**Background**

A navy's mine-clearance school sends divers and small boats to look at objects on the seabed and to place practice charges beside them. It wants a recoverable, battery-driven submersible to do this work. An operator on the ship will steer it through a thin wire, by a live picture. It carries one inert practice load under its belly and drops it on command; that load is part of the supply.

**Goals**

- Work 500 m from the ship, in seawater down to 100 m (IP68).
- Make 5 knots, dive for 20 minutes, and dive twice on one charge.
- Carry and release a load of 130 kg.
- Hold 1 to 3 m above the bottom without the operator steering in height.
- See from 10 degrees below level to 60 degrees down.
- Come up by itself, with the load still on, if power or link is lost, and be found at night.

**Constraints**

- Fits a deck cradle 3.0 m long, 1.3 m wide and 1.4 m high, load included.
- At most 800 kg ready to dive, because of the ship's crane. The crane lifts at a single point, proof-tested at 14 kN.
- On deck, the crew can make the drives dead and lock the load by hand, from outside.
- 25 vehicles a year, at a build cost of about EUR 60,000 each.
- The maker is a small marine fabrication and machine shop. There is no money for hardened moulds or press tools.

**Design reasoning**

## What the dive asks

The vehicle must weigh what it displaces, so the crane's 800 kg also caps its volume at about 780 litres. At 100 m the sea presses with 1 MPa. At 5 knots (2.57 m/s) I allow 500 N of drag, or 250 N for each of two propellers. The crane's 14 kN is twice the weight of a 700 kg vehicle.

## Layout: volume, height and wire

| Choice | Alternative | Why it loses |
|---|---|---|
| Hull 550 mm across | 450 mm, at the full 3.0 m | Lifts about 570 kg; with the same walls the vehicle weighs some 600 |
| | 650 mm | At the same length it needs about 890 kg to dive; the crane takes 800 |
| Dry nose and tail | Flooded ends | Cost about 200 litres of lift, more than the whole battery weighs |
| Heavy rope trailed on the seabed | Two vertical thrusters | They add two motors, two drivers, two shaft seals and a height control; the rope needs only a latch |
| Two side pods | One stern screw with rudders | The wire leaves astern, through the screw |
| Wire stored on board | Wire paid out from the ship | Towing 500 m of 1.8 mm wire costs about 95 N (2.8 m² x 3.4 kPa x 0.01), a fifth of the thrust |
| Lead-acid battery | Lithium | Every kilogram saved comes back as ballast, at a higher price |

The rope sets the height by itself. Trimmed slightly light, the vehicle rises until it has picked up enough rope to balance it. I estimate 1.2 m, and 2.6 m once all the wire is out.

The load hangs under the hull, its top between two skirts. Its top is cut flat 80 mm above its axis, so it sits 86 mm higher than a full round would.

## A shell that opens at both ends

The middle is rolled 10 mm plate, the nose and tail are spun 8 mm. Hoop stress in the plain shell is 1 MPa x 275 / 10 = 27.5 MPa, and 34 in the 8 mm ends. Buckling governs: by the Windenburg-Trilling formula the tail, taken as a cylinder 550 mm across with 824 mm unframed, holds to about 3 MPa. A thinner wall would save nothing, since 70 kg of trim lead is on board anyway.

Nose and tail join the middle on 500 mm spigots with two O-rings each. At depth the sea holds each joint shut with 1 MPa x 0.196 m² = 196 kN, so six radial M10 screws only have to hold it on deck and at the surface. Welding pulls the rings out of round, so their sealing faces are cut afterwards.

## Thrust pods

Each pod sits 426 mm from the centreline, and the difference in thrust steers. The shroud clears the hull by 16 mm.

A brushed motor drives each propeller directly, with no gearbox to seal. It gives 13.5 N·m at 1,000 rpm, or 1,414 W. The propeller must deliver 250 N x 2.57 m/s = 643 W, so it needs 45% efficiency. A pair of angular contact bearings takes the thrust, and a roller bearing lets the shaft grow.

At the motor's 27 N·m peak, the 6 mm drive pin sees 27 / 0.016 = 1.7 kN at each side of the shaft, or 60 MPa in shear.

The pod's support is a tongue, 140 x 50 mm, in a pocket on the hull. Four M12 screws cross it, and a wet-mate plug connects as it goes home.

## Two hooks from one set of pieces

Load and rope each hang from a latch of the same design: a stainless hook turned by a bought worm actuator, which holds without power. The hook's seat is an arc about its pivot, so the load cannot push it open.

The belly hook carries 130 kg plus 480 N from the rubber buffers, 1,755 N in all. Even with the lug's roller seized and friction at 0.3, opening takes 1,755 x 0.3 x (0.040 + 0.008) = 25 N·m. Buffers squeezed 1.5 mm more make it 28. The actuator gives 30, and 42 at its peak.

| Axis | Needs | Has |
|---|---|---|
| Propeller, at an assumed 250 N and 50% efficiency | 12.3 N·m | 13.5 N·m |
| Latch, roller seized | 28 N·m | 30 N·m, 42 at peak |
| Camera tilt (0.15 kg at 12 mm) | 0.02 N·m | 1.5 N·m |

## Seeing down

The camera tilts in dry air behind a flat acrylic pane that faces 42 degrees down. It swings from 15 degrees up to 75 down. The pane bends the line of sight, so in water that becomes 3 to 66 degrees down.

## Power and wiring

Four 8 V, 145 Ah blocks stand on a sliding tray. Lead in the bilge and foam high in the fairing keep the vehicle upright. An outside key switch drops the main contactor. A small lithium battery backs the timer and the latch that drop the rope after a lasting fault. From then on it feeds the flash lamp too: on the main supply alone the lamp could fail with it, and a vehicle lost by day may still be adrift at night.

Motor leads run through the hollow pod supports. The looms are tied to two rods along the hull, and the nose's cables part at plugs just inside the joint. The wire leaves the stern over a 25 mm radius, 14 times its own diameter.

## Materials and processes for 25 a year

| Pieces | Material | Process and what it asks |
|---|---|---|
| Nose, tail | 5052 | Spun: round shapes, one wall |
| Hull strakes, shrouds | 5052 | Rolled and seam welded |
| Frames, fins, lifting lugs, panels | 5052 | Laser cut: flat shapes |
| Joint rings | 5052 | Ring-rolled stock; faces cut after welding |
| Bosses, pod tubes, carriers | 6061 | Turned from bar or tube |
| Pod caps and cones | A356 | Sand cast, seats machined |
| Propellers, bow cheeks | PA12 | Powder printed: no mould |
| Fairing | ASA | Formed over a simple plug: one wall, open below |
| Hooks, suspension lugs, shafts, bands | 316 | Cut, milled, turned or rolled |
| Practice load | Cast iron | Sand cast round a core, lands milled |
| Lifting eye | 42CrMo4 | Bent soft, welded to its feet, hardened and tempered |

Bought: motors, bearings, seals, actuators, battery, wet connectors, camera, lamps, lead and rope.

## Assembly and service

Weld the hull and cut its faces. Build the pods on the bench and bolt them on from outside. Fit ballast and latches, then slide the battery in from the front. Fit the panels, close both ends and draw a test vacuum. Fairing, rope, skirts, wire and load follow.

The bobbin comes out after four screws. The battery charges in place, but replacing it means opening the nose and taking out the electronics panel.

## Check against the brief

| Target | Verdict |
|---|---|
| 500 m reach | Met for length, with 1,000 m of wire; picture to be tested |
| 100 m depth | To be tested in a pressure tank |
| 5 knots | To be tested; the motors have under a tenth in hand, so drag and propeller efficiency must be worked out before release |
| Two 20-minute dives | To be tested: 106 A x 0.67 h = 71 Ah of a nominal 145, but lead-acid gives less at this current |
| 130 kg, released | Met on torque: 28 N·m at worst, against 30 steady and 42 at peak |
| 1 to 3 m above the bottom | To be tested; estimate 1.2 to 2.6 m with the load on; without it the vehicle surfaces, so may every dive start with a load and end by dropping it or, after a mere look, the rope, with a spare of each on the ship for the second dive? |
| View 10 to 60 degrees down | Met, 3 to 66 |
| Surfaces with load on | To be tested; about 8 kg light without rope and sinker |
| Found at night | To be tested after a lost link and after a lost supply, with the lamp's dome ending 268 mm above the hull; the lithium battery feeds the lamp for 12 V x 11 Ah / 3 W = 44 hours at most |
| Cradle 3.0 x 1.3 x 1.4 m | Met: 2.72 x 1.14 x 1.27 m |
| 800 kg | Met by calculation, 700 kg |
| 14 kN lift | To be proof-tested; four M10 screws see 3.5 kN of pull each, 60 MPa, and 1.8 kN sideways from the eye's splayed legs |
| Drives dead, load locked | Met: key switch, and a pin through the starboard skirt |
| 25 a year, no hardened moulds | Moulds: met by the processes above; the rate isn't shown until the shop's hours per vehicle are added up |
| EUR 60,000 | Not costed; lead-acid cells, two latches of one design and processes without hardened moulds serve it, but parts and labour must be priced before release |

Two weak spots stay open:

- Eight litres of leakage cancel the lift that brings a loaded vehicle up. The bilge probes find 0.1 litre; the timer's delay must be worked out so that the rope drops long before eight.
- Trim is fine enough that discs must be added or removed when the water's density changes. Can the school measure it before each dive? Its answer isn't in yet.

Two others could hurt someone, so each has its remedy:
- The crew must slip the rope's lashings before each dive, or it cannot hold its height. The buckles sit 80 mm from the centreline, where hands would be under the hanging vehicle. So each buckle has a long pull pin, whose toggle stands 300 mm out, 25 mm past the hull's side. The pin comes away whole, where a cord could trail into a propeller. A test must show that the opened straps stay clear of the propellers too.
- Charging inside the hull gives off hydrogen, so the vent plug must be out and air blown through. With the plug left in, the air would leave by the relief valve, low in the hull, and the gas would gather above. So the charger's set has a hose that screws into the vent in the plug's place and leads the air through a flow switch, which cuts off the charger when no air comes out.

design.py (build123d, millimetres) builds the pieces and their assembly, and ends with product, the parts list, where each made piece names the folder of its shop programs. Its other words: bodies: what moves as one, the first standing still; joins: how the copies of a body hold; joints: a tree, each at 0 in the pose drawn; after: joints that move first; holds_by: the pair that keeps a setting, or hand, or load; loose: taken away before the rest moves; order: each copy with the way it comes from, and how far; show: about six seconds of the product at work; stands: false if it is held, hung or bolted down; comes_out: pulls right out; yearly: how many are made in a year; spec: the ratings, loads, sizes and flows of such a product; drives: what moves each axis; tools: tool points with their payload; balances: it walks, flies, swims or balances; harnesses: wires and cables with their ends, holds and runs, cut to length. Part 1 of 5:

FILE: design.py
"""PAP 104 wire-guided submersible, with an inert belly load. x runs aft from the nose tip; heights count from the hull's axis."""
import math
from collections import namedtuple

from build123d import *


def sin(degrees):
    return math.sin(math.radians(degrees))


def cos(degrees):
    return math.cos(math.radians(degrees))


def polar(radius, degrees):
    return radius * cos(degrees), radius * sin(degrees)


def corners(x, y):
    return [(-x, -y), (x, -y), (x, y), (-x, y)]


# A hole: tap is the depth of its thread, sink the diameter of its countersink, fine its pitch if that is not the coarse one.
Bore = namedtuple("Bore", "at along d depth tap sink flat ream fine", defaults=(0, 0, False, False, 0))
# A turned shape: (diameter, z) or (diameter, z, radius of the arc that leads there); grooves are (root diameter, from, to).
Turned = namedtuple("Turned", "outside inside grooves", defaults=((), ()))
# A wall of one thickness: lengths and (angle, inner radius) in turn, with the metal on the left.
Strip = namedtuple("Strip", "path thickness start heading")

UP, DOWN = (0, 0, 1), (0, 0, -1)
PITCH = {3: 0.5, 4: 0.7, 5: 0.8, 6: 1, 8: 1.25, 10: 1.5, 12: 1.75, 16: 2}
TAP_DRILL = {3: 2.5, 4: 3.3, 5: 4.2, 6: 5, 8: 6.8, 10: 8.5, 12: 10.2, 16: 14}
CLEAR = {3: 3.4, 4: 4.5, 5: 5.5, 6: 6.6, 8: 9, 10: 11, 12: 13.5}
SUNK_HEAD = 2.24  # ISO 10642 head, in diameters
EDGE_BREAK, BAND_BREAK = 0.5, 0.2  # on the edges that the crew handles: cut, and brushed on the stainless bands


def tapped(at, way, size, depth):
    return Bore(at, way, size, depth + 2 * PITCH[size], depth)


def tap_drill(hole):
    return hole.d - hole.fine if hole.fine else TAP_DRILL[hole.d]


def plain(at, way, size, depth, sunk=False):
    return Bore(at, way, CLEAR[size], depth + 1, sink=round(SUNK_HEAD * size, 2) if sunk else 0)


def inward(radius, degrees, z):
    """Mouth and direction of a hole that points at the axis."""
    return (*polar(radius, degrees), z), (*polar(-1, degrees), 0)


def hoop(radius, thickness, span, gap, top):
    """A band over span degrees, with a lug turned out at each end."""
    bend, flat = 1.5 * thickness, 7.5 * thickness
    reach = radius + bend + thickness
    short = math.degrees(math.asin((gap + bend + thickness) / math.hypot(reach, flat)) + math.atan2(flat, reach))
    lug = top - reach * cos(short) - flat * sin(short)
    return Strip([lug, (90 - short, bend), flat, (2 * short - span, radius), flat, (90 - short, bend), lug], thickness, (gap, top), -90)


# ---- Pressure hull
LENGTH, HULL_R = 2720, 275
HULL_WALL, END_WALL = 10, 8  # for 100 m of water
NOSE_SEAM, MID_SEAM, TAIL_SEAM = 479, 979, 1802
INSIDE_R = HULL_R - HULL_WALL
WELD_GAP = 0.2
JOINT_D, JOINT_PLAY, SPIGOT_L, SOCKET_L = 500, 0.2, 80, 86  # cut after welding
ENTRY_D, ENTRY_PLAY, ENTRY_L = 508, 0.6, 38  # the seals pass the screw holes untouched in this wider mouth
COLLAR, STEP_L, STEP_D, SPIGOT_BORE = 14, 6, 2 * (INSIDE_R - WELD_GAP), 442  # 10 mm of wall stay under the screw holes
LEAD_IN, SEAM_EDGE = (2, 3.46), (1, 1.73)  # 30 degree chamfers: across, along
JOINT_CORD, JOINT_GROOVE, JOINT_ROOT, JOINT_SEALS = 7, 9.5, 488.8, (49, 63)
JOINT_SCREW_Z, JOINT_CLOCKS, WELL_D, WELL_DEEP = 30, range(0, 360, 60), 38, 6
SPIGOT_RING = Turned(
    [(STEP_D, -COLLAR - STEP_L), (STEP_D, -COLLAR), (2 * HULL_R, -COLLAR), (2 * HULL_R, -SEAM_EDGE[1]), (2 * (HULL_R - SEAM_EDGE[0]), 0),
     (ENTRY_D - ENTRY_PLAY, 0), (ENTRY_D - ENTRY_PLAY, ENTRY_L), (JOINT_D - JOINT_PLAY, ENTRY_L),
     (JOINT_D - JOINT_PLAY, SPIGOT_L - LEAD_IN[1]), (JOINT_D - JOINT_PLAY - 2 * LEAD_IN[0], SPIGOT_L)],
    [(SPIGOT_BORE, -COLLAR - STEP_L), (SPIGOT_BORE, SPIGOT_L)],
    [(JOINT_ROOT, z, z + JOINT_GROOVE) for z in JOINT_SEALS])
SPIGOT_HOLES = [tapped(*inward(ENTRY_D / 2, a, JOINT_SCREW_Z), 10, 17) for a in JOINT_CLOCKS]
SOCKET_RING = Turned(
    [(2 * (HULL_R - SEAM_EDGE[0]), 0), (2 * HULL_R, SEAM_EDGE[1]), (2 * HULL_R, SOCKET_L), (STEP_D, SOCKET_L), (STEP_D, SOCKET_L + STEP_L)],
    [(ENTRY_D + 2 * LEAD_IN[0], 0), (ENTRY_D, LEAD_IN[1]), (ENTRY_D, ENTRY_L + 1), (JOINT_D, ENTRY_L + 1 + 2 * LEAD_IN[1]), (JOINT_D, SOCKET_L + STEP_L)])
SOCKET_HOLES = [hole for a in JOINT_CLOCKS for hole in (
    Bore(*inward(HULL_R, a, JOINT_SCREW_Z), WELL_D, WELL_DEEP), plain(*inward(HULL_R - WELL_DEEP - 4.7, a, JOINT_SCREW_Z), 10, 12, sunk=True))]
PLUG_D, PLUG_T = WELL_D + 1, WELL_DEEP - 1
FORE_STRAKE, AFT_STRAKE = (NOSE_SEAM + SOCKET_L, MID_SEAM), (MID_SEAM, TAIL_SEAM - COLLAR)
NOSE = Strip([(90, HULL_R - END_WALL), NOSE_SEAM - COLLAR - HULL_R], END_WALL, (0, 0), 0)

# ---- Frames, bosses and through-hull fittings
LIFT_X, LIFT_SPAN = 1175, 174
FRAME_XS = (700, LIFT_X - LIFT_SPAN / 2, LIFT_X + LIFT_SPAN / 2, 1620)
FRAME_T, FRAME_R, TAB_W, TABS = 12, 235, 30, corners(190, 70)
CROWN_CLOCK = 70
CROWN_TAB = polar(223, CROWN_CLOCK)  # carries the recombiner, up where the gas gathers
FRAME_HOLES = [*(tapped((*p, FRAME_T), DOWN, 8, FRAME_T + 3) for p in TABS), tapped((*CROWN_TAB, FRAME_T), DOWN, 6, FRAME_T + 2)]
ROD_D = 8  # the harnesses are tied to these rods
BOSS_D, BOSS_H, BOSS_GRIP = 30, 28, 15
BOSS = Turned([(BOSS_D, 0), (BOSS_D, BOSS_H - 1), (BOSS_D - 2, BOSS_H)])
BOSS_HOLES = [tapped((0, 0, BOSS_H), DOWN, 10, BOSS_GRIP + 2.5)]  # blind: the drill stops 5 mm short of the shell
PORT_D, PORT_H, PORT_BORE = 32, 12, 16.3
PORT = Turned([(PORT_D - 2, -PORT_H), (PORT_D, 1 - PORT_H), (PORT_D, 0), (44, 0), (44, PORT_H - 1), (42, PORT_H)],
              [(PORT_BORE, -PORT_H), (PORT_BORE, PORT_H - 2), (22.5, PORT_H - 2), (22.5, PORT_H)])
PORTS = {"lamp": (860, 292), "belly": (1020, 292), "rope": (1020, 248), "depth": (860, 248), "relief": (1480, 292), "test": (1480, 248), "charge": (1730, 310)}

# ---- Tail
STERN_X, STERN_CORNER, TAIL_ANGLE = LENGTH - 8, 24, 13.5
SHOULDER_R, SHOULDER_ANGLE, SWEEP_R = 400, 5.5, 1900
TAIL_X = TAIL_SEAM + SOCKET_L
TAPER_X = TAIL_X + SHOULDER_R * sin(SHOULDER_ANGLE) + SWEEP_R * (sin(TAIL_ANGLE) - sin(SHOULDER_ANGLE))
TAPER_R = HULL_R - SHOULDER_R * (1 - cos(SHOULDER_ANGLE)) - SWEEP_R * (cos(SHOULDER_ANGLE) - cos(TAIL_ANGLE))


def tail_radius(x):
    return TAPER_R - (x - TAPER_X) * sin(TAIL_ANGLE) / cos(TAIL_ANGLE)


BUCKET_D, BUCKET_WALL, BUCKET_L = 160, 12, 430
TAPER_END = STERN_X - STERN_CORNER * (1 - sin(TAIL_ANGLE))
STERN_HOLE_R = BUCKET_D / 2 + WELD_GAP
TAIL = Strip([tail_radius(TAPER_END) - STERN_CORNER * cos(TAIL_ANGLE) - STERN_HOLE_R, (90 - TAIL_ANGLE, STERN_CORNER - END_WALL),
              (TAPER_END - TAPER_X) / cos(TAIL_ANGLE), (TAIL_ANGLE - SHOULDER_ANGLE, SWEEP_R - END_WALL), (SHOULDER_ANGLE, SHOULDER_R - END_WALL)],
             END_WALL, (STERN_HOLE_R, 0), 0)
SWITCH_SLOPE, SWITCH_CLOCK, SWITCH_D, SWITCH_BORE, SWITCH_DEEP, SWITCH_FLOOR = 6.5, 110, 64, 54, 22, 8
SWITCH_X = TAPER_X - SWEEP_R * (sin(TAIL_ANGLE) - sin(SWITCH_SLOPE))
SWITCH_R = TAPER_R + SWEEP_R * (cos(SWITCH_SLOPE) - cos(TAIL_ANGLE))
SWITCH_BACK = -SWITCH_DEEP - SWITCH_FLOOR
SWITCH_WELL = Turned([(SWITCH_D - 2, SWITCH_BACK), (SWITCH_D, SWITCH_BACK + 1), (SWITCH_D, -2), (SWITCH_D - 2, -1)],
                     [(PORT_BORE, SWITCH_BACK), (PORT_BORE, -SWITCH_DEEP - 2), (22.5, -SWITCH_DEEP - 2), (22.5, -SWITCH_DEEP), (SWITCH_BORE, -SWITCH_DEEP),
                      (SWITCH_BORE, -1 - EDGE_BREAK), (SWITCH_BORE + 2 * EDGE_BREAK, -1)])
TAIL_HOLES = [Bore((*polar(SWITCH_R, 180 - SWITCH_CLOCK), STERN_X - SWITCH_X), (*polar(-cos(SWITCH_SLOPE), 180 - SWITCH_CLOCK), sin(SWITCH_SLOPE)),
                   SWITCH_D + 2 * WELD_GAP, 14, flat=True)]
BUCKET_BORE = BUCKET_D - 2 * BUCKET_WALL
COVER_SCREWS = [polar((BUCKET_D - BUCKET_WALL) / 2 - 0.5, a) for a in range(45, 360, 90)]
BUCKET_HOLES = [tapped((*p, BUCKET_L), DOWN, 4, 11) for p in COVER_SCREWS]
BUCKET_FLOOR = Turned([(BUCKET_D - 2, -PORT_H), (BUCKET_D, 1 - PORT_H), (BUCKET_D, 4), (BUCKET_BORE - 0.5, 4), (BUCKET_BORE - 0.5, PORT_H - 1), (BUCKET_BORE - 2.5, PORT_H)], PORT.inside)
FLOOR_X = STERN_X - BUCKET_L - 4
COVER_T = LENGTH - STERN_X
# The wire pays out straight aft through one bell mouth, round on both sides: pulled any way, it bends on 14 of its diameters
FLARE_R, THROAT_D, FLARE_NECK, FLARE_NOSE = 25, 20, 86, 76
COVER = Turned([(BUCKET_D + 2, 0), (BUCKET_D + 2, COVER_T - 1), (BUCKET_D, COVER_T)], [(FLARE_NOSE + 3, 0), (FLARE_NOSE + 1, 1), (FLARE_NOSE + 1, COVER_T)])
COVER_HOLES = [plain((*p, COVER_T), DOWN, 4, COVER_T, sunk=True) for p in COVER_SCREWS]
COVER_DRAINS = [Bore((0, side * (BUCKET_BORE / 2 - 5), COVER_T), DOWN, 10, COVER_T + 1) for side in (-1, 1)]
# The bobbin's plug mates as the canister slides home; the cover bears on the neck of its mouth, by which a hand draws it out
FITTING_HEAD, CONTACT_D, CONTACT_L, END_T, END_BORE = 12, 10, 15, 12, 20
CANISTER_X, CANISTER_END = FLOOR_X + PORT_H + 0.2, LENGTH - 2 * FLARE_R + END_T
CANISTER_D, CANISTER_WALL, CANISTER_L, COIL_L = 135, 3, CANISTER_END - CANISTER_X, 280
COIL_D, COIL_GAP = CANISTER_D - 2 * CANISTER_WALL - 0.2, 38
END_DISC = Turned([(COIL_D - 1, 0), (COIL_D, 0.5), (COIL_D, END_T - 0.5), (COIL_D - 1, END_T)], [(END_BORE + 8, 0), (END_BORE, 4, 4), (END_BORE, END_T - 4), (END_BORE + 8, END_T, 4)])
END_HOLES = [Bore((0, y, END_T), DOWN, 22, END_T + 1) for y in (-44, 44)]
FLARE = Turned([*END_DISC.outside, (FLARE_NECK, END_T), (FLARE_NECK, 2 * FLARE_R - COVER_T), (FLARE_NOSE, 2 * FLARE_R - COVER_T), (FLARE_NOSE, 2 * FLARE_R - 0.5), (FLARE_NOSE - 1, 2 * FLARE_R)],
               [(THROAT_D + 2 * FLARE_R, 0), (THROAT_D, FLARE_R, FLARE_R), (THROAT_D + 2 * FLARE_R, 2 * FLARE_R, FLARE_R)])
FLARE_HOLES = [Bore((*polar(55, a), 0), UP, 10, END_T + 1) for a in range(0, 360, 90)]  # the canister floods and drains through them
FIN_T, FIN_END, FIN_EDGE = 8, 2685, 3
UPRIGHT_FIN = dict(root=2312, tip=2447, trail=FIN_END, reach=369)
SIDE_FIN = dict(root=2303, tip=2432, trail=2666, reach=353)
FAIRLEAD_X, FAIRLEAD_Z, FAIRLEAD_D, FAIRLEAD_L, FAIRLEAD_FOOT = 2612, 398, 50, 72, 24  # a steadying line is rove through it at launch
FAIRLEAD_BOLTS = [(20, -40), (50, -40)]
TOP_FIN_HOLES = [(2625, 303, 42), (2412, 302, 7), (2348, 220, 7), *((FAIRLEAD_X + x, FAIRLEAD_Z + z, CLEAR[6]) for x, z in FAIRLEAD_BOLTS)]
TOP_FIN = dict(UPRIGHT_FIN, holes=TOP_FIN_HOLES)
BELL_SEAT = Bore((0, 0, FAIRLEAD_L), DOWN, 16.2, 20, flat=True)
BELL = Turned([(13, -18), (16, -16.5), (16, 0), (52, 0), (56, 2), (56, 16), (32, 28, -12)], [(8, -18), (8, 20), (24, 28, 8)])
BELL_HOLES = [Bore(*inward(28, a, 12), 4, 25) for a in range(45, 360, 90)]

# ---- Fairing, beacon and lifting eye
FAIRING_BASE, FAIRING_TOP, FAIRING_WALL, FAIRING_MIDDLE = 248.5, 494, 4.6, (836, 1330)
FAIRING_FORE, FAIRING_AFT, FAIRING_SIDE = (58, 68, 90, 3.4), (90, 100, 266, 2), (58, 16, 53, 3.6)  # reach at the top, lean, crown, fullness
OVAL = 0.55  # fullness of the ends in plan
FAIRING_TRIM = (700, 3300)  # radii of the rim where it climbs the hull, fore and aft
FAIRING_SCREW, FAIRING_SCREW_TURN = (768, 119.8, 260), 11
NOTCH_X, AIR_HOLE = 750, (1255, 78)
FAIRING_NOTCHES = [*(Bore((NOTCH_X, side * 125, 248), (0, -side, 0), 25, 25, flat=True) for side in (-1, 1)),  # the fairing floods and drains through these,
                   *(Bore((AIR_HOLE[0], side * AIR_HOLE[1], FAIRING_TOP), DOWN, 14, 16, flat=True) for side in (-1, 1))]  # and its air leaves by these
LIFT_LUG_T, LIFT_LUG_W, LIFT_SCREW_Y = 20, 96, 36
LIFT_LUG_HOLES = [tapped((y, FAIRING_TOP, LIFT_LUG_T / 2), (0, -1, 0), 10, 24) for y in (-LIFT_SCREW_Y, LIFT_SCREW_Y)]
LIFT_WINDOW = (LIFT_SPAN + LIFT_LUG_T + 6, LIFT_LUG_W + 6, 6)
DECK_PLATE, DECK_T = (250, 116, 24), 2
EYE_BAR, EYE_TOP, EYE_R, EYE_SPLAY, EYE_LEG = 16, 628, 36, 27, 110
FOOT_L, FOOT_W, FOOT_T = 112, 44, 12
FOOT_TOP = FAIRING_TOP + DECK_T + FOOT_T
EYE_CENTRE = EYE_TOP - EYE_BAR / 2 - EYE_R
EYE_END = (EYE_R * cos(EYE_SPLAY) + EYE_LEG * sin(EYE_SPLAY), EYE_R * sin(EYE_SPLAY) - EYE_LEG * cos(EYE_SPLAY))
LEG_X = (EYE_R + (EYE_CENTRE - FOOT_TOP) * sin(EYE_SPLAY)) / cos(EYE_SPLAY) - LIFT_SPAN / 2
FOOT_HOLES = [Bore((LEG_X - 5 * sin(EYE_SPLAY), 0, FOOT_T + 5 * cos(EYE_SPLAY)), (sin(EYE_SPLAY), 0, -cos(EYE_SPLAY)), EYE_BAR + 0.1, 25, flat=True),
              *(plain((0, y, FOOT_T), DOWN, 10, FOOT_T, sunk=True) for y in (-LIFT_SCREW_Y, LIFT_SCREW_Y))]
FAIRING_LUG, FAIRING_LUG_T = [(0, -9.7), (-1.4, 12), (-22.5, 12), (-22.5, -0.9)], 12
FAIRING_LUG_HOLES = [tapped((0, 0, FAIRING_LUG_T / 2), (-1, 0, 0), 6, 14)]
FOAM_L, FOAM_XS = 120, (826, 950, FRAME_XS[1] + LIFT_LUG_T / 2, 1278)
FOAM_SECTION = [(-100, 280), (100, 280), (100, 426), (38, FAIRING_TOP - FAIRING_WALL), (-38, FAIRING_TOP - FAIRING_WALL), (-100, 426)]
BEACON_X, BEACON_D, BEACON_TOP, POST_TOP, POST_SPIGOT, DOME_THREAD, DOME_DEEP = 764, 52, 543, 490, 40, 36, 30
GLAND_D, GLAND_L = 40, 9  # the dome's O-ring seals in this bore, above the thread
POST_L = POST_TOP - HULL_R
POST = Turned([(POST_SPIGOT - 2, -12), (POST_SPIGOT, -11), (POST_SPIGOT, 0), (BEACON_D, 0), (BEACON_D, POST_L)],
              [(26, -12), (26, POST_L - DOME_DEEP), (DOME_THREAD - 1.5, POST_L - DOME_DEEP), (DOME_THREAD - 1.5, POST_L - GLAND_L),
               (GLAND_D, POST_L - GLAND_L), (GLAND_D, POST_L - 2), (GLAND_D + 1.5, POST_L)])
DOME_H = BEACON_TOP - POST_TOP
DOME = Turned([(33, 3 - DOME_DEEP), (33, 8 - DOME_DEEP), (DOME_THREAD, 9.5 - DOME_DEEP), (DOME_THREAD, 0.5 - GLAND_L), (GLAND_D - 0.1, 0.5 - GLAND_L), (GLAND_D - 0.1, 0),
               (BEACON_D, 0), (BEACON_D, DOME_H - 24), (4, DOME_H, -24)],
              [(25, 3 - DOME_DEEP), (25, 39), (0, 39)], [(33.6, -2.5 - GLAND_L, 0.5 - GLAND_L), (GLAND_D - 3.2, -6, -3.3)])
# The charging vent is a flush plug under the fairing's port notch. Its pipe draws the hull's highest air, from the top of the beacon post
VENT_CLOCK, VENT_D, VENT_L, VENT_HEAD, VENT_HEAD_T, VENT_STEM, VENT_SOCKET = 118, 36, 40, 27, 4, 14, 12
VENT_TOP = HULL_R - 0.4
VENT = Turned([(VENT_D - 2, -VENT_L), (VENT_D, 1 - VENT_L), (VENT_D, 0)],
              [(0, -VENT_HEAD_T - 2), (22.5, -VENT_HEAD_T - 2), (22.5, -VENT_HEAD_T), (VENT_HEAD + 1, -VENT_HEAD_T), (VENT_HEAD + 1, 0)])
PIPE_D, PIPE_WALL, PIPE_BEND, PIPE_OFF, PIPE_TOP, PIPE_TURN = 10, 1, 50, 4, 420, 5
VENT_HOLES = [Bore((0, 0, -VENT_HEAD_T - 2), DOWN, 16, VENT_STEM + 4, VENT_STEM + 1, fine=1.5),
              Bore((0, 0, -VENT_L), UP, PIPE_D - 2 * PIPE_WALL, VENT_L / 2), Bore((0, 0, -VENT_L), UP, PIPE_D + 0.1, VENT_SOCKET, sink=PIPE_D + 1, flat=True)]
PIPE_START, PIPE_ANGLE = VENT_TOP - VENT_L + VENT_SOCKET, 270 - VENT_CLOCK
PIPE_KNEE = (PIPE_OFF + PIPE_BEND * (1 + sin(VENT_CLOCK))) / -cos(VENT_CLOCK)  # from the hull's axis
PIPE_LEGS = (PIPE_START - PIPE_KNEE, PIPE_TOP - PIPE_KNEE * sin(VENT_CLOCK) + PIPE_BEND * cos(VENT_CLOCK))
FAIRING_HOLES = [Bore((BEACON_X, 0, FAIRING_TOP + 1), DOWN, BEACON_D + 2, 24, flat=True),
                 *(plain((FAIRING_SCREW[0] - sin(FAIRING_SCREW_TURN), side * (FAIRING_SCREW[1] + cos(FAIRING_SCREW_TURN)), FAIRING_SCREW[2]),
                         (sin(FAIRING_SCREW_TURN), -side * cos(FAIRING_SCREW_TURN), 0), 6, 7) for side in (-1, 1))]

# ---- Pod mounts and hull bands
BAND_X, BAND_W, BAND_T = 1182, 124, 2
POD_DROP, POD_OUT, POD_R = 13, 437, 98
POD_CLOCKS = (180 + POD_DROP, -POD_DROP)
# A pod's support is a tongue in the pad's pocket, bolted across from above and below. The pocket is wet: a bulkhead socket closes the hull,
# and a bulkhead plug, which mates as the tongue goes home, closes the pod
PAD_L, PAD_W, PAD_TOP, PAD_FLOOR, PAD_CORNER = 164, 80, 331, 297, 16
TONGUE, TONGUE_PLAY, LEAD_BORE, BORE_LEAD = (140, 50, 12), 0.2, 36, 1.5
PAD_POCKET = (TONGUE[0] + TONGUE_PLAY, TONGUE[1] + TONGUE_PLAY, TONGUE[2] - 1)
BULKHEAD_FLANGE, BULKHEAD_L, BULKHEAD_GROOVE, BULKHEAD_SCREWS = 4, 20, (32, -11.4, -8), [(-26, 0), (26, 0)]
TONGUE_END, POD_BOLT_R, POD_BOLT_XS = PAD_FLOOR + 2 * BULKHEAD_FLANGE + 0.2, 318, (-46, 46)
BAND_GAP, BAND_TOP, BAND_SCREW_R, BAND_SCREW_XS = 3, 303, 290, (-26, 26)
BAND_SHIM = (BAND_W - 20, 16)  # its thickness sets the tension
UPPER_BAND, LOWER_BAND = (hoop(HULL_R, BAND_T, 180 + way * 2 * POD_DROP, PAD_W / 2 + BAND_GAP, BAND_TOP) for way in (1, -1))
PAD_SIDE_HOLES = [tapped((x, side * PAD_W / 2, BAND_SCREW_R), (0, -side, 0), 8, 17) for side in (-1, 1) for x in BAND_SCREW_XS]
PAD_BOLT_HOLES = [Bore((x, side * PAD_W / 2, POD_BOLT_R), (0, -side, 0), 12.2, 17) for side in (-1, 1) for x in POD_BOLT_XS]
PAD_FLOOR_HOLES = [tapped((*p, PAD_FLOOR), DOWN, 4, 10) for p in BULKHEAD_SCREWS]
SUPPORT_HOLES = [*(tapped((x, side * TONGUE[1] / 2, POD_BOLT_R), (0, -side, 0), 12, TONGUE[1] / 2) for side in (-1, 1) for x in POD_BOLT_XS),
                 *(tapped((*p, TONGUE_END), UP, 4, 10) for p in BULKHEAD_SCREWS)]


def shell_holes(start, end):
    """The openings in the strake that lies between two stations."""
    spots = [*((x, a, PORT_D + 0.5) for x, a in PORTS.values()), (BEACON_X, 90, POST_SPIGOT + 0.5), (NOTCH_X, VENT_CLOCK, VENT_D + WELD_GAP),
             *((BAND_X, a, LEAD_BORE + 4) for a in POD_CLOCKS)]
    return [Bore(*inward(HULL_R, a, x - start), d, HULL_WALL + 4, flat=True) for x, a, d in spots if start < x < end]


# ---- Pods
POD_TIP, POD_SEAM, CONE_X, CONE_END, POD_D = 714, 825, 1294, 1580, 2 * POD_R
POD_BORE, POD_SEAT, CAP_BORE, POD_PLAY = 170, 174, 180, 0.3
POD_ENTRY, POD_ENTRY_L = 178, 20  # the cone's seal passes the screw holes untouched in this wider mouth
STATOR_X, STATOR_L, ARMATURE_X, RIB_BORE, RIB_L = 965, 160, 950, 160, 15  # the stator stops on a rib in the tube
RIB_X = STATOR_X + STATOR_L
QUARTERS = range(45, 360, 90)
CAP_L, CAP_WALL, CAP_MOUTH = POD_SEAM - POD_TIP, 11, 32
CAP_SCREW_X, POCKET, POCKET_FLOOR = 803, (44, 15, 3.5), 93
CAP_HOLES = [plain(*inward(POCKET_FLOOR, a, CAP_SCREW_X - POD_TIP), 6, 5) for a in QUARTERS]
TIP_HOLE, FLOOD_HOLE = Bore((0, 0, 0), UP, 10, CAP_WALL + 2, sink=18), Bore((0, 0, 0), UP, 4, CAP_WALL + 1)  # the cap floods through the plug in its tip
CAP_PLUG = Turned([(15.9, 0), (16.9, 0.5), (9.9, 4), (9.9, CAP_WALL - 0.5), (8.9, CAP_WALL)])
SHIELD_X, SHIELD_FACE, SHIELD_L, TIE_BOLTS = 794, 23, 55, [(0, -68), (0, 68)]
FRONT_SEAT = 39  # the shaft grows freely in this roller bearing; both its rings are pressed, so it has C4 clearance
SHIELD = Turned([(CAP_BORE - 2, 0), (CAP_BORE - POD_PLAY, 1), (CAP_BORE - POD_PLAY, POD_SEAM - SHIELD_X), (POD_BORE - POD_PLAY, POD_SEAM - SHIELD_X),
                 (POD_BORE - POD_PLAY, SHIELD_L - 1), (POD_BORE - 2, SHIELD_L)],
                [(156, 0), (156, SHIELD_FACE), (0, SHIELD_FACE), (0, 34), (44, 34), (44, FRONT_SEAT), (51.96, FRONT_SEAT), (51.96, SHIELD_L - 0.5), (53, SHIELD_L)],
                [(POD_BORE - 4.8, 40, 44)])
SHIELD_HOLES = [*(Bore((*p, SHIELD_FACE), UP, CLEAR[6], SHIELD_L - SHIELD_FACE + 1, sink=11.6) for p in TIE_BOLTS),  # an O-ring lies in each countersink
                *(tapped(*inward(CAP_BORE / 2, a, CAP_SCREW_X - SHIELD_X), 6, 16) for a in QUARTERS)]
CARRIER_X, CARRIER_T, CARRIER_L, CONE_SCREW_X = 1236, 18, 34, 1284
TUBE_L = CONE_X - POD_SEAM
TUBE = Turned([(POD_D - 1, 0), (POD_D, 0.5), (POD_D, TUBE_L)],
              [(d, x - POD_SEAM) for d, x in [
                  (POD_BORE + 2, POD_SEAM), (POD_BORE, POD_SEAM + 3), (POD_BORE, RIB_X), (RIB_BORE, RIB_X), (RIB_BORE, RIB_X + RIB_L), (POD_BORE, RIB_X + RIB_L), (POD_BORE, CARRIER_X),
                  (POD_SEAT, CARRIER_X), (POD_SEAT, CONE_X - POD_ENTRY_L - 6), (POD_ENTRY, CONE_X - POD_ENTRY_L - 0.5), (POD_ENTRY, CONE_X - 2), (POD_ENTRY + 2, CONE_X)]])
KEY_D, KEY_L = 6, 20  # clocks the stator; the support's weld seals it in
KEY_HOLE = Bore(*inward(POD_R, 0, RIB_X - 5 - POD_SEAM), KEY_D, 17, ream=True)
SLEEVE_D, SLEEVE_BORE, SLEEVE_X, SLEEVE_SEAT = 10, 7, RIB_X - 18, 4  # they clock the brushes to the stator and lead the tie bolts to their threads
SLEEVE_L = CARRIER_X + SLEEVE_SEAT - SLEEVE_X
POD_PROBES = [polar(55, a) for a in (245, 115)]  # the lower hole takes the leak probe: port, starboard
TUBE_HOLES = [Bore(*inward(POD_R, a, CONE_SCREW_X - POD_SEAM), CLEAR[6], 13, sink=14.2) for a in QUARTERS]
CARRIER = Turned([(POD_SEAT - 2, 0), (POD_SEAT - POD_PLAY, 1), (POD_SEAT - POD_PLAY, CARRIER_T), (90, CARRIER_T), (90, CARRIER_L - 1), (88, CARRIER_L)],
                 [(44, 0), (44, 4), (52, 4), (52, CARRIER_L - 0.5), (53, CARRIER_L)])
RETAINER_D, RETAINER_T, RETAINER_SCREWS, BRUSH_SCREWS = 88, 5, [polar(35, a) for a in QUARTERS], [polar(66, a) for a in (45, 225)]
SLEEVE_SEATS = [Bore((*p, 0), UP, SLEEVE_D + 0.1, SLEEVE_SEAT, flat=True) for p in TIE_BOLTS]
CARRIER_HOLES = [*(tapped((*p, 0), UP, 6, CARRIER_T + 2) for p in TIE_BOLTS + POD_PROBES), *(tapped((*p, 0), UP, 5, CARRIER_T + 2) for p in BRUSH_SCREWS),
                 *(tapped((*p, CARRIER_L), DOWN, 5, 13) for p in RETAINER_SCREWS)]
CONE_L, CONE_TIP_R, CONE_SPIGOT, SEAL_DEEP = CONE_END - CONE_X, 44, CONE_X - CARRIER_X - CARRIER_T - 0.5, 50
WET_BEARING_L = 12  # 6004; the shaft slides in it, with 1.8 of room ahead and 2 astern, so only the thrust pair locates it
SEAL_SEAT_L, SEAL_L, SEAL_CLIP_ROOT, SEAL_CLIP_T = 8, 27, 19, 1.2  # a DIN 471 circlip backs the face seal's spring
SEAL_CLIP_X = CONE_END - SEAL_DEEP + SEAL_SEAT_L + SEAL_L
CONE_ARC = (CONE_L ** 2 + (POD_R - CONE_TIP_R) ** 2) / (2 * (POD_R - CONE_TIP_R))
TIP_RING_L, TIP_STEP = 18, 76


def cone_radius(z):
    return POD_R - CONE_ARC + math.sqrt(CONE_ARC ** 2 - z ** 2)


TIP_RING_Z = CONE_L - TIP_RING_L
TIP_RING_D = 2 * cone_radius(TIP_RING_Z)
TIP_RING = Turned([(TIP_RING_D - 2, 0), (TIP_RING_D - 1, 0.5), (TIP_RING_D - 1, 2), (2 * CONE_TIP_R, TIP_RING_L)], [(TIP_STEP + 2, 0), (TIP_STEP + 0.1, 1), (TIP_STEP + 0.1, TIP_RING_L)])
CONE_ROOM = [(128, -CONE_SPIGOT), (128, -6), (168, 28), (166, 60), (154, 120), (130, 180), (100, 208), (60, 219)]  # cored, with the throat bored
CONE = Turned([(POD_SEAT - 2, -CONE_SPIGOT), (POD_SEAT - POD_PLAY, 1 - CONE_SPIGOT), (POD_SEAT - POD_PLAY, -POD_ENTRY_L),
               (POD_ENTRY - ENTRY_PLAY, -POD_ENTRY_L), (POD_ENTRY - ENTRY_PLAY, 0), (POD_D, 0), (TIP_RING_D, TIP_RING_Z, -CONE_ARC),
               (TIP_STEP, TIP_RING_Z), (TIP_STEP, CONE_L - 0.5), (TIP_STEP - 1, CONE_L)],
              [*CONE_ROOM, (25, CONE_ROOM[-1][1]), (25, CONE_L - SEAL_DEEP), (39, CONE_L - SEAL_DEEP), (39, CONE_L - WET_BEARING_L),
               (42.08, CONE_L - WET_BEARING_L), (42.08, CONE_L - 0.5), (43, CONE_L)],
              [(POD_SEAT - 4.8, -33, -29)])
CONE_HOLES = [tapped(*inward(POD_ENTRY / 2, a, CONE_SCREW_X - CONE_X), 6, 13) for a in QUARTERS]
POD_BAND_X, POD_BAND_W, POD_BAND_T, POD_BAND_GAP, POD_BAND_SCREW_R = 1280, 32, 0.8, 2, POD_R + 10
POD_BAND = hoop(POD_R, POD_BAND_T, 360, POD_BAND_GAP, POD_R + 18)
SHROUD_X, SHROUD_L, SHROUD_R, SHROUD_T = 1554, 87, 146, 5
STRUT_T, STRUT_EDGE, STRUT_ROOT, STRUT_TIP = 12, 5, (1466, 1556), (1556, 1584)
PROP_X, HUB_L, PROP_R, PROP_PITCH, BLADES, BLADE_Z = 1582, 58, 137, 230, 5, 32  # 250 N each at 5 knots
BLADE_ROWS = [(22, 44, 13), (60, 64, 11), (100, 90, 8), (140, 116, 5)]  # radius, chord, thickness
PIN_X, PIN_D, PIN_L = 1590, 6, 50
SHAFT_X, PAIR_X = SHIELD_X + FRONT_SEAT, CARRIER_X + 4
# The armature slides over its relieved seat and is pressed on two short lands under the laminations, whose bore is 30 H7
ARMATURE_L, ARMATURE_SEAT, LAND_L, LANDS = 260, 29.9, 12, [(30.04, 980), (30.05, 1098)]
# The nut clamps the hub, between its two spot faces, against a thrust ring on the shaft's shoulder
HUB_SEAT, HUB_RING, HUB_SPOT, PROP_THREAD, SHAFT_END = 16, (30, 16, 3), 1, 12, 1660
NUT_SHOULDER = PROP_X + HUB_L - HUB_SPOT - 0.2  # stops the washer before the nylon is crushed
SHAFT = Turned([(d, x - SHAFT_X) for d, x in [
    (23, SHAFT_X), (25.02, SHAFT_X + 1), (25.02, SHAFT_X + 15), (29.5, SHAFT_X + 15), (29.5, ARMATURE_X - 2), (ARMATURE_SEAT, ARMATURE_X),
    *(step for d, x in LANDS for step in ((ARMATURE_SEAT, x - 1), (d, x), (d, x + LAND_L), (ARMATURE_SEAT, x + LAND_L + 1))),
    (ARMATURE_SEAT, ARMATURE_X + ARMATURE_L), (33, ARMATURE_X + ARMATURE_L), (33, PAIR_X), (25, PAIR_X), (25, PAIR_X + 41), (23, PAIR_X + 42), (23, 1505),
    (19.96, 1510), (19.96, PROP_X - 1), (19.2, PROP_X), (HUB_SEAT - 0.04, PROP_X), (HUB_SEAT - 0.04, NUT_SHOULDER - 0.3), (HUB_SEAT - 0.6, NUT_SHOULDER),
    (PROP_THREAD, NUT_SHOULDER), (PROP_THREAD, SHAFT_END - 1.2), (9.6, SHAFT_END)]],
    (), [(root, x - SHAFT_X, x + width - SHAFT_X) for root, x, width in [(9.4, NUT_SHOULDER + 2, 4), (22.8, PAIR_X + 27, 3), (SEAL_CLIP_ROOT, SEAL_CLIP_X - 0.1, SEAL_CLIP_T + 0.1)]])
SHAFT_HOLES = [Bore(*inward(HUB_SEAT / 2, 0, PIN_X - SHAFT_X), PIN_D, HUB_SEAT + 3, ream=True)]
HUB_HOLES = [Bore((0, 0, HUB_L), DOWN, HUB_SEAT, HUB_L + 2, ream=True), Bore((0, 0, 0), UP, HUB_RING[0] + 2, HUB_RING[2], flat=True), Bore((0, 0, HUB_L), DOWN, 38, HUB_SPOT, flat=True)]

# ---- Belly
SKIRT_Y, SKIRT_T, SKIRT_TOP, SKIRT_BOTTOM, SKIRT_SEAM, SKIRT_END = 195, 5, -202, -446, 724, 1660
BOW_ROWS = [(-190, 496, 60), (-255, 530, 105), (-322, 567, 135), (-395, 594, 126), (SKIRT_BOTTOM, 614, 106)]  # height, stem, corner radius
SKIRT_LUG_XS, SKIRT_LUG_T, SKIRT_LUG_W, SKIRT_LUG_BOTTOM = (731, 1060, 1550), 12, 76, -307
SKIRT_LUG_MITRE = math.degrees(math.asin((SKIRT_Y - SKIRT_T - SKIRT_LUG_T / 2) / HULL_R))
SKIRT_LUG_TOP = -HULL_R * cos(SKIRT_LUG_MITRE)
SKIRT_LUG_SPOTS = [(-26, -249), (26, -249), (0, -293), (0, -232)]
BOND_SPOTS = {0: (10, -249), 2: (-15, -293)}  # by lug: a bare screw at each end bonds the painted skirt to the hull and its anodes
BOND_SCREWS = [(SKIRT_LUG_XS[lug] + x, z) for lug, (x, z) in BOND_SPOTS.items()]
SKIRT_LUG_HOLES = [*(tapped((*p, SKIRT_LUG_T), DOWN, 8, SKIRT_LUG_T + 3) for p in SKIRT_LUG_SPOTS),
                   *(tapped((side * x, z, SKIRT_LUG_T), DOWN, 6, SKIRT_LUG_T + 2) for x, z in BOND_SPOTS.values() for side in (-1, 1))]
BOW_SCREW, *SKIRT_SCREWS = [(SKIRT_LUG_XS[lug] + SKIRT_LUG_SPOTS[spot][0], SKIRT_LUG_SPOTS[spot][1]) for lug, spot in ((0, 0), (0, 1), (1, 3), (2, 2))]
LAMP_AT, LAMP_DIP, LAMP_D, LAMP_L, HOLDER_T, HOLDER_BACK = (586, -361), 20, 70, 60, 12, 30
HOLDER_R = LAMP_D / 2 + 10
HOLDER_TOP = (-HULL_R - LAMP_AT[1] - (HOLDER_BACK + HOLDER_T) * sin(LAMP_DIP)) / cos(LAMP_DIP)
HOLDER_HOLES = [tapped(*inward(HOLDER_R, 180, HOLDER_T / 2), 6, 13)]
BELLY_X, ROPE_X, PIVOT_Z, LATCH_OPEN = 1222, 720, -318, 60
FORK_BOLTS, FORK_ENDS, FORK_W, FORK_TOP, FORK_BOTTOM = (-125, 48), (-139, 62), 44, -HULL_R - BOSS_H - PIVOT_Z, -50
FORK_SLOT, SLOT_W, FORK_WELL, FLANGE_SCREWS, FLANGE_T = (-68, 26), 17, (18, 10), (-36, 36), 8
GATE_W, GATE_DEEP, GATE_LEAD = 24, 34, 3  # keeps the lug from rolling along the hook
LATCH_SHAFT, LATCH_HEX, LATCH_STUB, CLIP_ROOT, CLIP_T = 16, 13, 12, 9, 1.1
HOOK_T, HOOK_HUB, HOOK_SEAT, HOOK_R, HOOK_ANGLES = 15, 16, 40, 58, (200, 244, 290)
DECK_PIN, DECK_PIN_D, DECK_PIN_L = polar(46, 222), 8, 225  # locks the belly hook until launch, through the starboard skirt
GUIDE_D, GUIDE_WALL, GUIDE_Y = 12, 1.5, FORK_W / 2 - 9  # the deck pin's guide tube
GUIDE_L = SKIRT_Y - GUIDE_Y
HOOK_HOLES = [Bore((*DECK_PIN, HOOK_T / 2), DOWN, DECK_PIN_D + 0.5, HOOK_T + 1)]
LUG_BASE, LUG_W, LUG_SLOT, LUG_SCREWS, LUG_POCKET, LUG_SUNK = (72, 10), 34, (16, 14), (-24, 24), (78, 40, 6.5), 2
LUG_ROOT, LUG_CROWN = 3, 10
ROLLER_D, ROLLER_L, ROLLER_PIN = 22, 15.4, 10  # the hook runs out from under this roller
LUG_LEAD, LUG_FLARE = 3, 30  # both mouths of the lug's slot are flared, so the closing hook centres the load
LUG_THROAT = ROLLER_D / 2 - LUG_LEAD * cos(LUG_FLARE) / sin(LUG_FLARE)
LUG_MOUTH = [(LUG_THROAT + run * cos(LUG_FLARE), side * (LUG_SLOT[0] / 2 + run * sin(LUG_FLARE))) for run, side in ((0, 1), (ROLLER_D, 1), (ROLLER_D, -1), (0, -1))]
ROLLER_PIN_L, SPLIT_PIN_Z = 45, 38  # ISO 2341 B; head, washer and split pin all pass the gate
ROLLER = Turned([(ROLLER_D - 0.6, 0), (ROLLER_D, 0.3), (ROLLER_D, ROLLER_L - 0.3), (ROLLER_D - 0.6, ROLLER_L)], [(ROLLER_PIN + 0.1, 0), (ROLLER_PIN + 0.1, ROLLER_L)])
BUSH_L = (FORK_W - HOOK_T) / 2 - 0.4
BUSH_PRESS, BUSH_PLAY = 0.1, 0.15  # acetal, run in water: 0.14 of play stays after pressing
LATCH_BUSH, STUB_BUSH = (Turned([(19, 0), (20 + BUSH_PRESS, 1), (20 + BUSH_PRESS, BUSH_L)], [(d, 0), (d, BUSH_L - 0.5), (d + 1, BUSH_L)])
                         for d in (LATCH_SHAFT + BUSH_PLAY, LATCH_STUB + BUSH_PLAY))
FORK_HOLES = [Bore((0, FORK_W / 2, 0), (0, -1, 0), 20, FORK_W + 2, ream=True), Bore((DECK_PIN[0], FORK_W / 2, DECK_PIN[1]), (0, -1, 0), DECK_PIN_D + 0.2, FORK_W + 1),
              Bore((DECK_PIN[0], FORK_W / 2, DECK_PIN[1]), (0, -1, 0), GUIDE_D + 0.1, FORK_W / 2 - GUIDE_Y),
              *(tapped((x, FORK_W / 2, 0), (0, -1, 0), 6, 17) for x in FLANGE_SCREWS)]
LOAD_X, LOAD_L, LOAD_R, LOAD_Z, STRAP_X, STRAP_W, STRAP_T, STRAP_SPAN = 795, 905, 166, -472, 1204, 48, 0.8, 232
LOAD_FLAT, LOAD_WALL, CORE_D = 80, 23, 96
LOAD_OUTSIDE = [(0, 0), (CORE_D, 0), (248, 3), (2 * LOAD_R, 105, -145), (2 * LOAD_R, 555), (144, LOAD_L - 1.5, -693), (CORE_D, LOAD_L), (0, LOAD_L)]
LOAD_INSIDE = [(0, 21), (CORE_D, 21), (230, 23), (2 * (LOAD_R - LOAD_WALL), 105, -125), (2 * (LOAD_R - LOAD_WALL), 555), (136, LOAD_L - 27, -700), (119, LOAD_L - 21.8, -10), (CORE_D, LOAD_L - 21), (0, LOAD_L - 21)]
CORE_SEATS = [(CORE_D, 0), (CORE_D - 14, 21), (CORE_D - 14, LOAD_L - 21), (CORE_D, LOAD_L)]  # the sea presses the plugs into these tapers
CORE_PLUG = Turned([(CORE_D - 0.2, 0), (CORE_D - 12.2, 18)])
STRAP = Strip([(STRAP_SPAN, LOAD_R)], STRAP_T, polar(LOAD_R + STRAP_T, 270 - STRAP_SPAN / 2), -STRAP_SPAN / 2)
STRAP_CLOCKS = (18, 162)
LOAD_HOLES = [*(tapped((0, LOAD_FLAT - LUG_SUNK, BELLY_X - LOAD_X + x), (0, -1, 0), 8, 17) for x in LUG_SCREWS),
              *(tapped(*inward(LOAD_R, a, STRAP_X - LOAD_X), 6, 14) for a in STRAP_CLOCKS)]
STRAP_HOLES = [plain(((LOAD_R + STRAP_T) * cos(a), 0, (LOAD_R + STRAP_T) * sin(a)), (-cos(a), 0, -sin(a)), 6, STRAP_T) for a in STRAP_CLOCKS]
LOAD_FRONT_HOLE = Bore((0, -74, 0), UP, 10, 8)
LOAD_TOP = LOAD_Z + LOAD_FLAT
LUG_Z = LOAD_TOP - LUG_SUNK
LUG_H = PIVOT_Z - HOOK_SEAT + ROLLER_D / 2 - LUG_Z
LUG_HOLES = [Bore((0, LUG_W / 2, LUG_H), (0, -1, 0), ROLLER_PIN, LUG_W + 2, ream=True), *(plain((x, 0, LUG_BASE[1]), DOWN, 8, LUG_BASE[1], sunk=True) for x in LUG_SCREWS)]
SADDLE_XS, SADDLE_T, SADDLE_CROWN, BUFFER_Y, BUFFER_H = (935, 1400), 20, 25, 62, 30
BUFFER_SQUEEZE = 4  # adds 480 N to the hook's load; 300 to 660 N with 1.5 mm of scatter either way
SADDLE_H = -HULL_R - BOSS_H - LUG_Z - BUFFER_H + BUFFER_SQUEEZE
SADDLE = [(20, 0), (BUFFER_Y + 16, 22 - SADDLE_H), (BUFFER_Y + 16, -SADDLE_H), (BUFFER_Y - 16, -SADDLE_H), (BUFFER_Y - 16, 18 - SADDLE_H), (12, -SADDLE_CROWN)]
SADDLE_HOLES = [plain((0, 0, SADDLE_T / 2), (0, -1, 0), 10, SADDLE_CROWN), *(tapped((y, -SADDLE_H, SADDLE_T / 2), (0, 1, 0), 8, 13) for y in (-BUFFER_Y, BUFFER_Y))]
# Four sway braces stop the load's roll at 0.15 degrees, long before the hook can pry its lug: 1 g sideways puts 0.7 kN on each of one side.
# They are set once, with the skirts off, to two lands that every load has milled level with its lug's seat
BRACE_Y, BRACE_D, BRACE_FOOT, BRACE_SCREW_L, BRACE_HEAD, BRACE_GAP, BRACE_LAND = 120, 30, -372, 40, 7.5, 0.3, 40
BRACE_MITRE = math.degrees(math.asin(BRACE_Y / HULL_R))
BRACE_L = -HULL_R * cos(BRACE_MITRE) - BRACE_FOOT
BRACE_HOLES = [tapped((0, 0, 0), UP, 12, BRACE_SCREW_L - 4)]
STEADY_W, STEADY_T, CUSHION, CUSHION_T, SQUEEZE = 50, 4, (46, 32), 12, 1.5
# The rope hangs coiled under the sinker's plate, with nothing beneath it but two lashings. With the vehicle on the crane the crew draws
# the buckles' pins from beside the hull, and the coil falls out of the open bay; its end stays spliced through the sinker
ROPE_COIL, ROPE_H, ROPE_D, SINKER_D, SINKER_PLATE_T, SINKER_SCREWS = (136, 348, 50), 66, 22, 80, 10, (-30, 30)
SINKER_SLOT, HOOK_WINDOW, LAMP_RELIEF = (LUG_W + 2, 14), 60, 6  # the lug stands in this slot, and the hook dips through the plate
LASHING_W, LASHING_T, LASHING_YS, LASHING_NOTCH, BUCKLE = 25, 1.5, (-80, 80), 2, (56, 32, 8)
PULL_D, PULL_REACH, PULL_Z = 5, HULL_R + 25 - LASHING_YS[1], -5  # the pins pass under the skirts' edge, and end outside the hull's side
ROPE_TOP = LUG_Z + SINKER_SLOT[1]
STEADY_X, STEADY_Y, STEADY_SCREW, STEADY_FOOT = SKIRT_LUG_XS[0], SKIRT_Y - SKIRT_T - SKIRT_LUG_T, SKIRT_LUG_SPOTS[2][1], 70
STEADY_Z = ROPE_TOP + SINKER_PLATE_T + CUSHION_T - SQUEEZE
STEADY = Strip([STEADY_SCREW - STEADY_Z + 4, (90, 6), STEADY_FOOT - 10], STEADY_T, (-STEADY_Y, STEADY_SCREW + 14), -90)
STEADY_HOLES = [plain((STEADY_T - STEADY_Y, 0, STEADY_SCREW), (-1, 0, 0), 8, STEADY_T)]
SINKER = Turned([(SINKER_D - 8, 0), (SINKER_D, 4), (SINKER_D, ROPE_H - 1), (SINKER_D - 2, ROPE_H)])
SINKER_HOLES = [*(tapped((x, 0, ROPE_H - SINKER_SLOT[1]), DOWN, 8, 17) for x in LUG_SCREWS), *(tapped((0, y, ROPE_H), DOWN, 8, 17) for y in SINKER_SCREWS),
                *(Bore(*inward(SINKER_D / 2, a, ROPE_D), ROPE_D + 2, SINKER_D / 2 + 1, sink=ROPE_D + 9) for a in (90, 270))]

SINKER_PLATE_HOLES = [plain((0, y, SINKER_PLATE_T), DOWN, 8, SINKER_PLATE_T, sunk=True) for y in SINKER_SCREWS]
ANODE_XS, ANODE_SEAT = (1335, 1575, 1645, 1715), 10
DISC_D, DISC_T, DISC_XS, DISCS, DISC_STUD = 110, 10, (1020, 1480), (4, 5), 90  # outside trim, up to six on a stud: one disc for each 0.0014 of the water's density
DROP = 190
AXIS_Z = LOAD_R + STRAP_T - LOAD_Z

# ---- Camera window and tilt
WINDOW_DIP, WINDOW_OUT, SEAT_D = 42, 261, 172
SEAT_L, PANE_D, PANE_T, APERTURE, BEZEL_D, BEZEL_T = 32, 140, 20, 120, 166, 5
BEZEL_SEAT = BEZEL_D + 0.5
SEAT = Turned([(SEAT_D - 2 * EDGE_BREAK, 0), (SEAT_D, EDGE_BREAK), (SEAT_D, SEAT_L - 1), (SEAT_D - 2, SEAT_L)],
              [(BEZEL_SEAT + 2 * EDGE_BREAK, 0), (BEZEL_SEAT, EDGE_BREAK), (BEZEL_SEAT, BEZEL_T),
               (PANE_D + 4.8, BEZEL_T), (PANE_D + 4.8, BEZEL_T + 4), (PANE_D + 0.5, BEZEL_T + 4),
               (PANE_D + 0.5, BEZEL_T + PANE_T), (APERTURE, BEZEL_T + PANE_T), (APERTURE, SEAT_L - 4), (APERTURE + 8, SEAT_L)])
PANE = Turned([(PANE_D - 1, 0), (PANE_D, 0.5), (PANE_D, PANE_T - 1), (PANE_D - 2, PANE_T)])
BEZEL_SCREWS = [polar(77, a) for a in range(0, 360, 60)]
# The pivot lies low in the window. The flat pane bends
# the line of sight: in water it sweeps from 3 to 66 degrees down.
TILT_X, TILT_Z, TILT_UP, TILT_DOWN = 20, 56, 15, 75
CHEEK_Y, CHEEK_T, CHEEK_W, CHEEK_FOOT, CHEEK_H, CHEEK_SCREW = 34, 8, 36, 50, 60, (8, 75)
CHEEK_SCREWS = [(TILT_X + x, y) for x, y in corners(*CHEEK_SCREW)]
GEAR_SCREWS = [(-9, -9), (9, -9), (-9, 24), (9, 24)]  # about the gearmotor's shaft
SEAT_HOLES = [*(tapped((*p, BEZEL_T), UP, 4, 9) for p in BEZEL_SCREWS), *(tapped((*p, SEAT_L), DOWN, 5, 10) for p in CHEEK_SCREWS)]
CHEEK_HOLES = [Bore((0, 0, TILT_Z - SEAT_L), (0, 1, 0), 13, CHEEK_T + 2, ream=True),
               *(plain((x, 0, TILT_Z - SEAT_L + z), (0, 1, 0), 3, CHEEK_T, sunk=True) for x, z in GEAR_SCREWS),
               *(plain((side * CHEEK_SCREW[0], CHEEK_SCREW[1] - CHEEK_Y, CHEEK_T), DOWN, 5, CHEEK_T) for side in (-1, 1))]
TILT_BUSH = Turned([(12.2, 0), (13.04, 0.8), (13.04, CHEEK_T + 0.8)], [(10.6, 0), (10, 0.3), (10, CHEEK_T + 0.8)])
CRADLE, CAMERA_D, GRUB_Y, TRUNNION_Y = (56, 66, 20), 40, 27, 21
CRADLE_HOLES = [Bore((0, CRADLE[1] / 2, 0), (0, -1, 0), 10, CRADLE[1] + 2, ream=True), tapped((CRADLE[0] / 2, 0, 0), (-1, 0, 0), 4, 10),
                *(tapped((0, y, CRADLE[2] / 2), DOWN, 4, 8) for y in (-GRUB_Y, GRUB_Y))]
TRUNNION_L = CHEEK_Y + CHEEK_T - TRUNNION_Y - 0.5
TRUNNION = Turned([(9.2, 0), (9.95, 0.4), (9.95, TRUNNION_L - 0.4), (9.2, TRUNNION_L)], [(6, 0), (6, TRUNNION_L)])
TRUNNION_HOLES = [Bore(*inward(5, 270, GRUB_Y - TRUNNION_Y), 4.1, 4)]

# ---- Battery, trim and electrics
RAIL_Z, RAIL_Y, RAIL_W, RAIL_T, RAIL_LIP, SLIDE_T, SLIDE_W = -178, 92, 50, 12, 6, 4, 42
RAIL_X, RAIL_L = FRAME_XS[0] - FRAME_T / 2, FRAME_XS[-1] - FRAME_XS[0] + FRAME_T
RAIL_SECTION = [(0, 0), (RAIL_W, 0), (RAIL_W, 40), (RAIL_W - RAIL_LIP, 40), (RAIL_W - RAIL_LIP, RAIL_T), (0, RAIL_T)]
RAIL_LEAD = (4, 30)  # the lips flare at their ends, to lead the tray in
BATTERY_X, BLOCK, BLOCK_PITCH, POLE_Y, POLE_H = RAIL_X + RAIL_L / 2, (182, 256, 275), 183, 95, 12
BLOCK_XS = [BATTERY_X + (k - 1.5) * BLOCK_PITCH for k in range(4)]
TRAY_L, TRAY_W, TRAY_T, TRAY_H, LOCK_X, SLIDE_SCREWS = 840, 270, 3, 60, 406, (-428, -150, 150, 428)
TRAY_Z, LOCK_Y = RAIL_Z + RAIL_T + SLIDE_T, RAIL_Y + SLIDE_W / 2
TRAY = Strip([TRAY_H - 7, (90, 4), TRAY_W - 14, (90, 4), TRAY_H - 7], TRAY_T, (-TRAY_W / 2, TRAY_H), -90)
RAIL_HOLES = [*(tapped((SLIDE_W / 2, RAIL_T, z), (0, -1, 0), 4, RAIL_T + 2) for z in SLIDE_SCREWS),
              *(tapped((SLIDE_W / 2, RAIL_T, z), (0, -1, 0), 8, RAIL_T + 3) for z in (-LOCK_X, LOCK_X))]
SLIDE_HOLES = [Bore((x, 0, SLIDE_T), DOWN, CLEAR[4], SLIDE_T + 1, sink=9.6) for x in SLIDE_SCREWS]
STOP, STOP_L, BAR, BAR_WALL = 25, 180, 30, 3
STOP_X = 2 * BLOCK_PITCH + STOP / 2
STOP_HOLES = [tapped((0, 0, STOP), DOWN, 8, 18)]
BAR_L, BAR_HOLES = 2 * STOP_X + 30, [plain((x, 0, BAR), DOWN, 8, BAR) for x in (-STOP_X, STOP_X)]
BLOCK_TOP = TRAY_Z + TRAY_T + BLOCK[2]
BAR_Z = BLOCK_TOP + CUSHION_T - SQUEEZE
LINK_W, LINK_T, BUS_PITCH, LUG_T, POLE_FUSE_H = 22, 3, 50, 2, 26
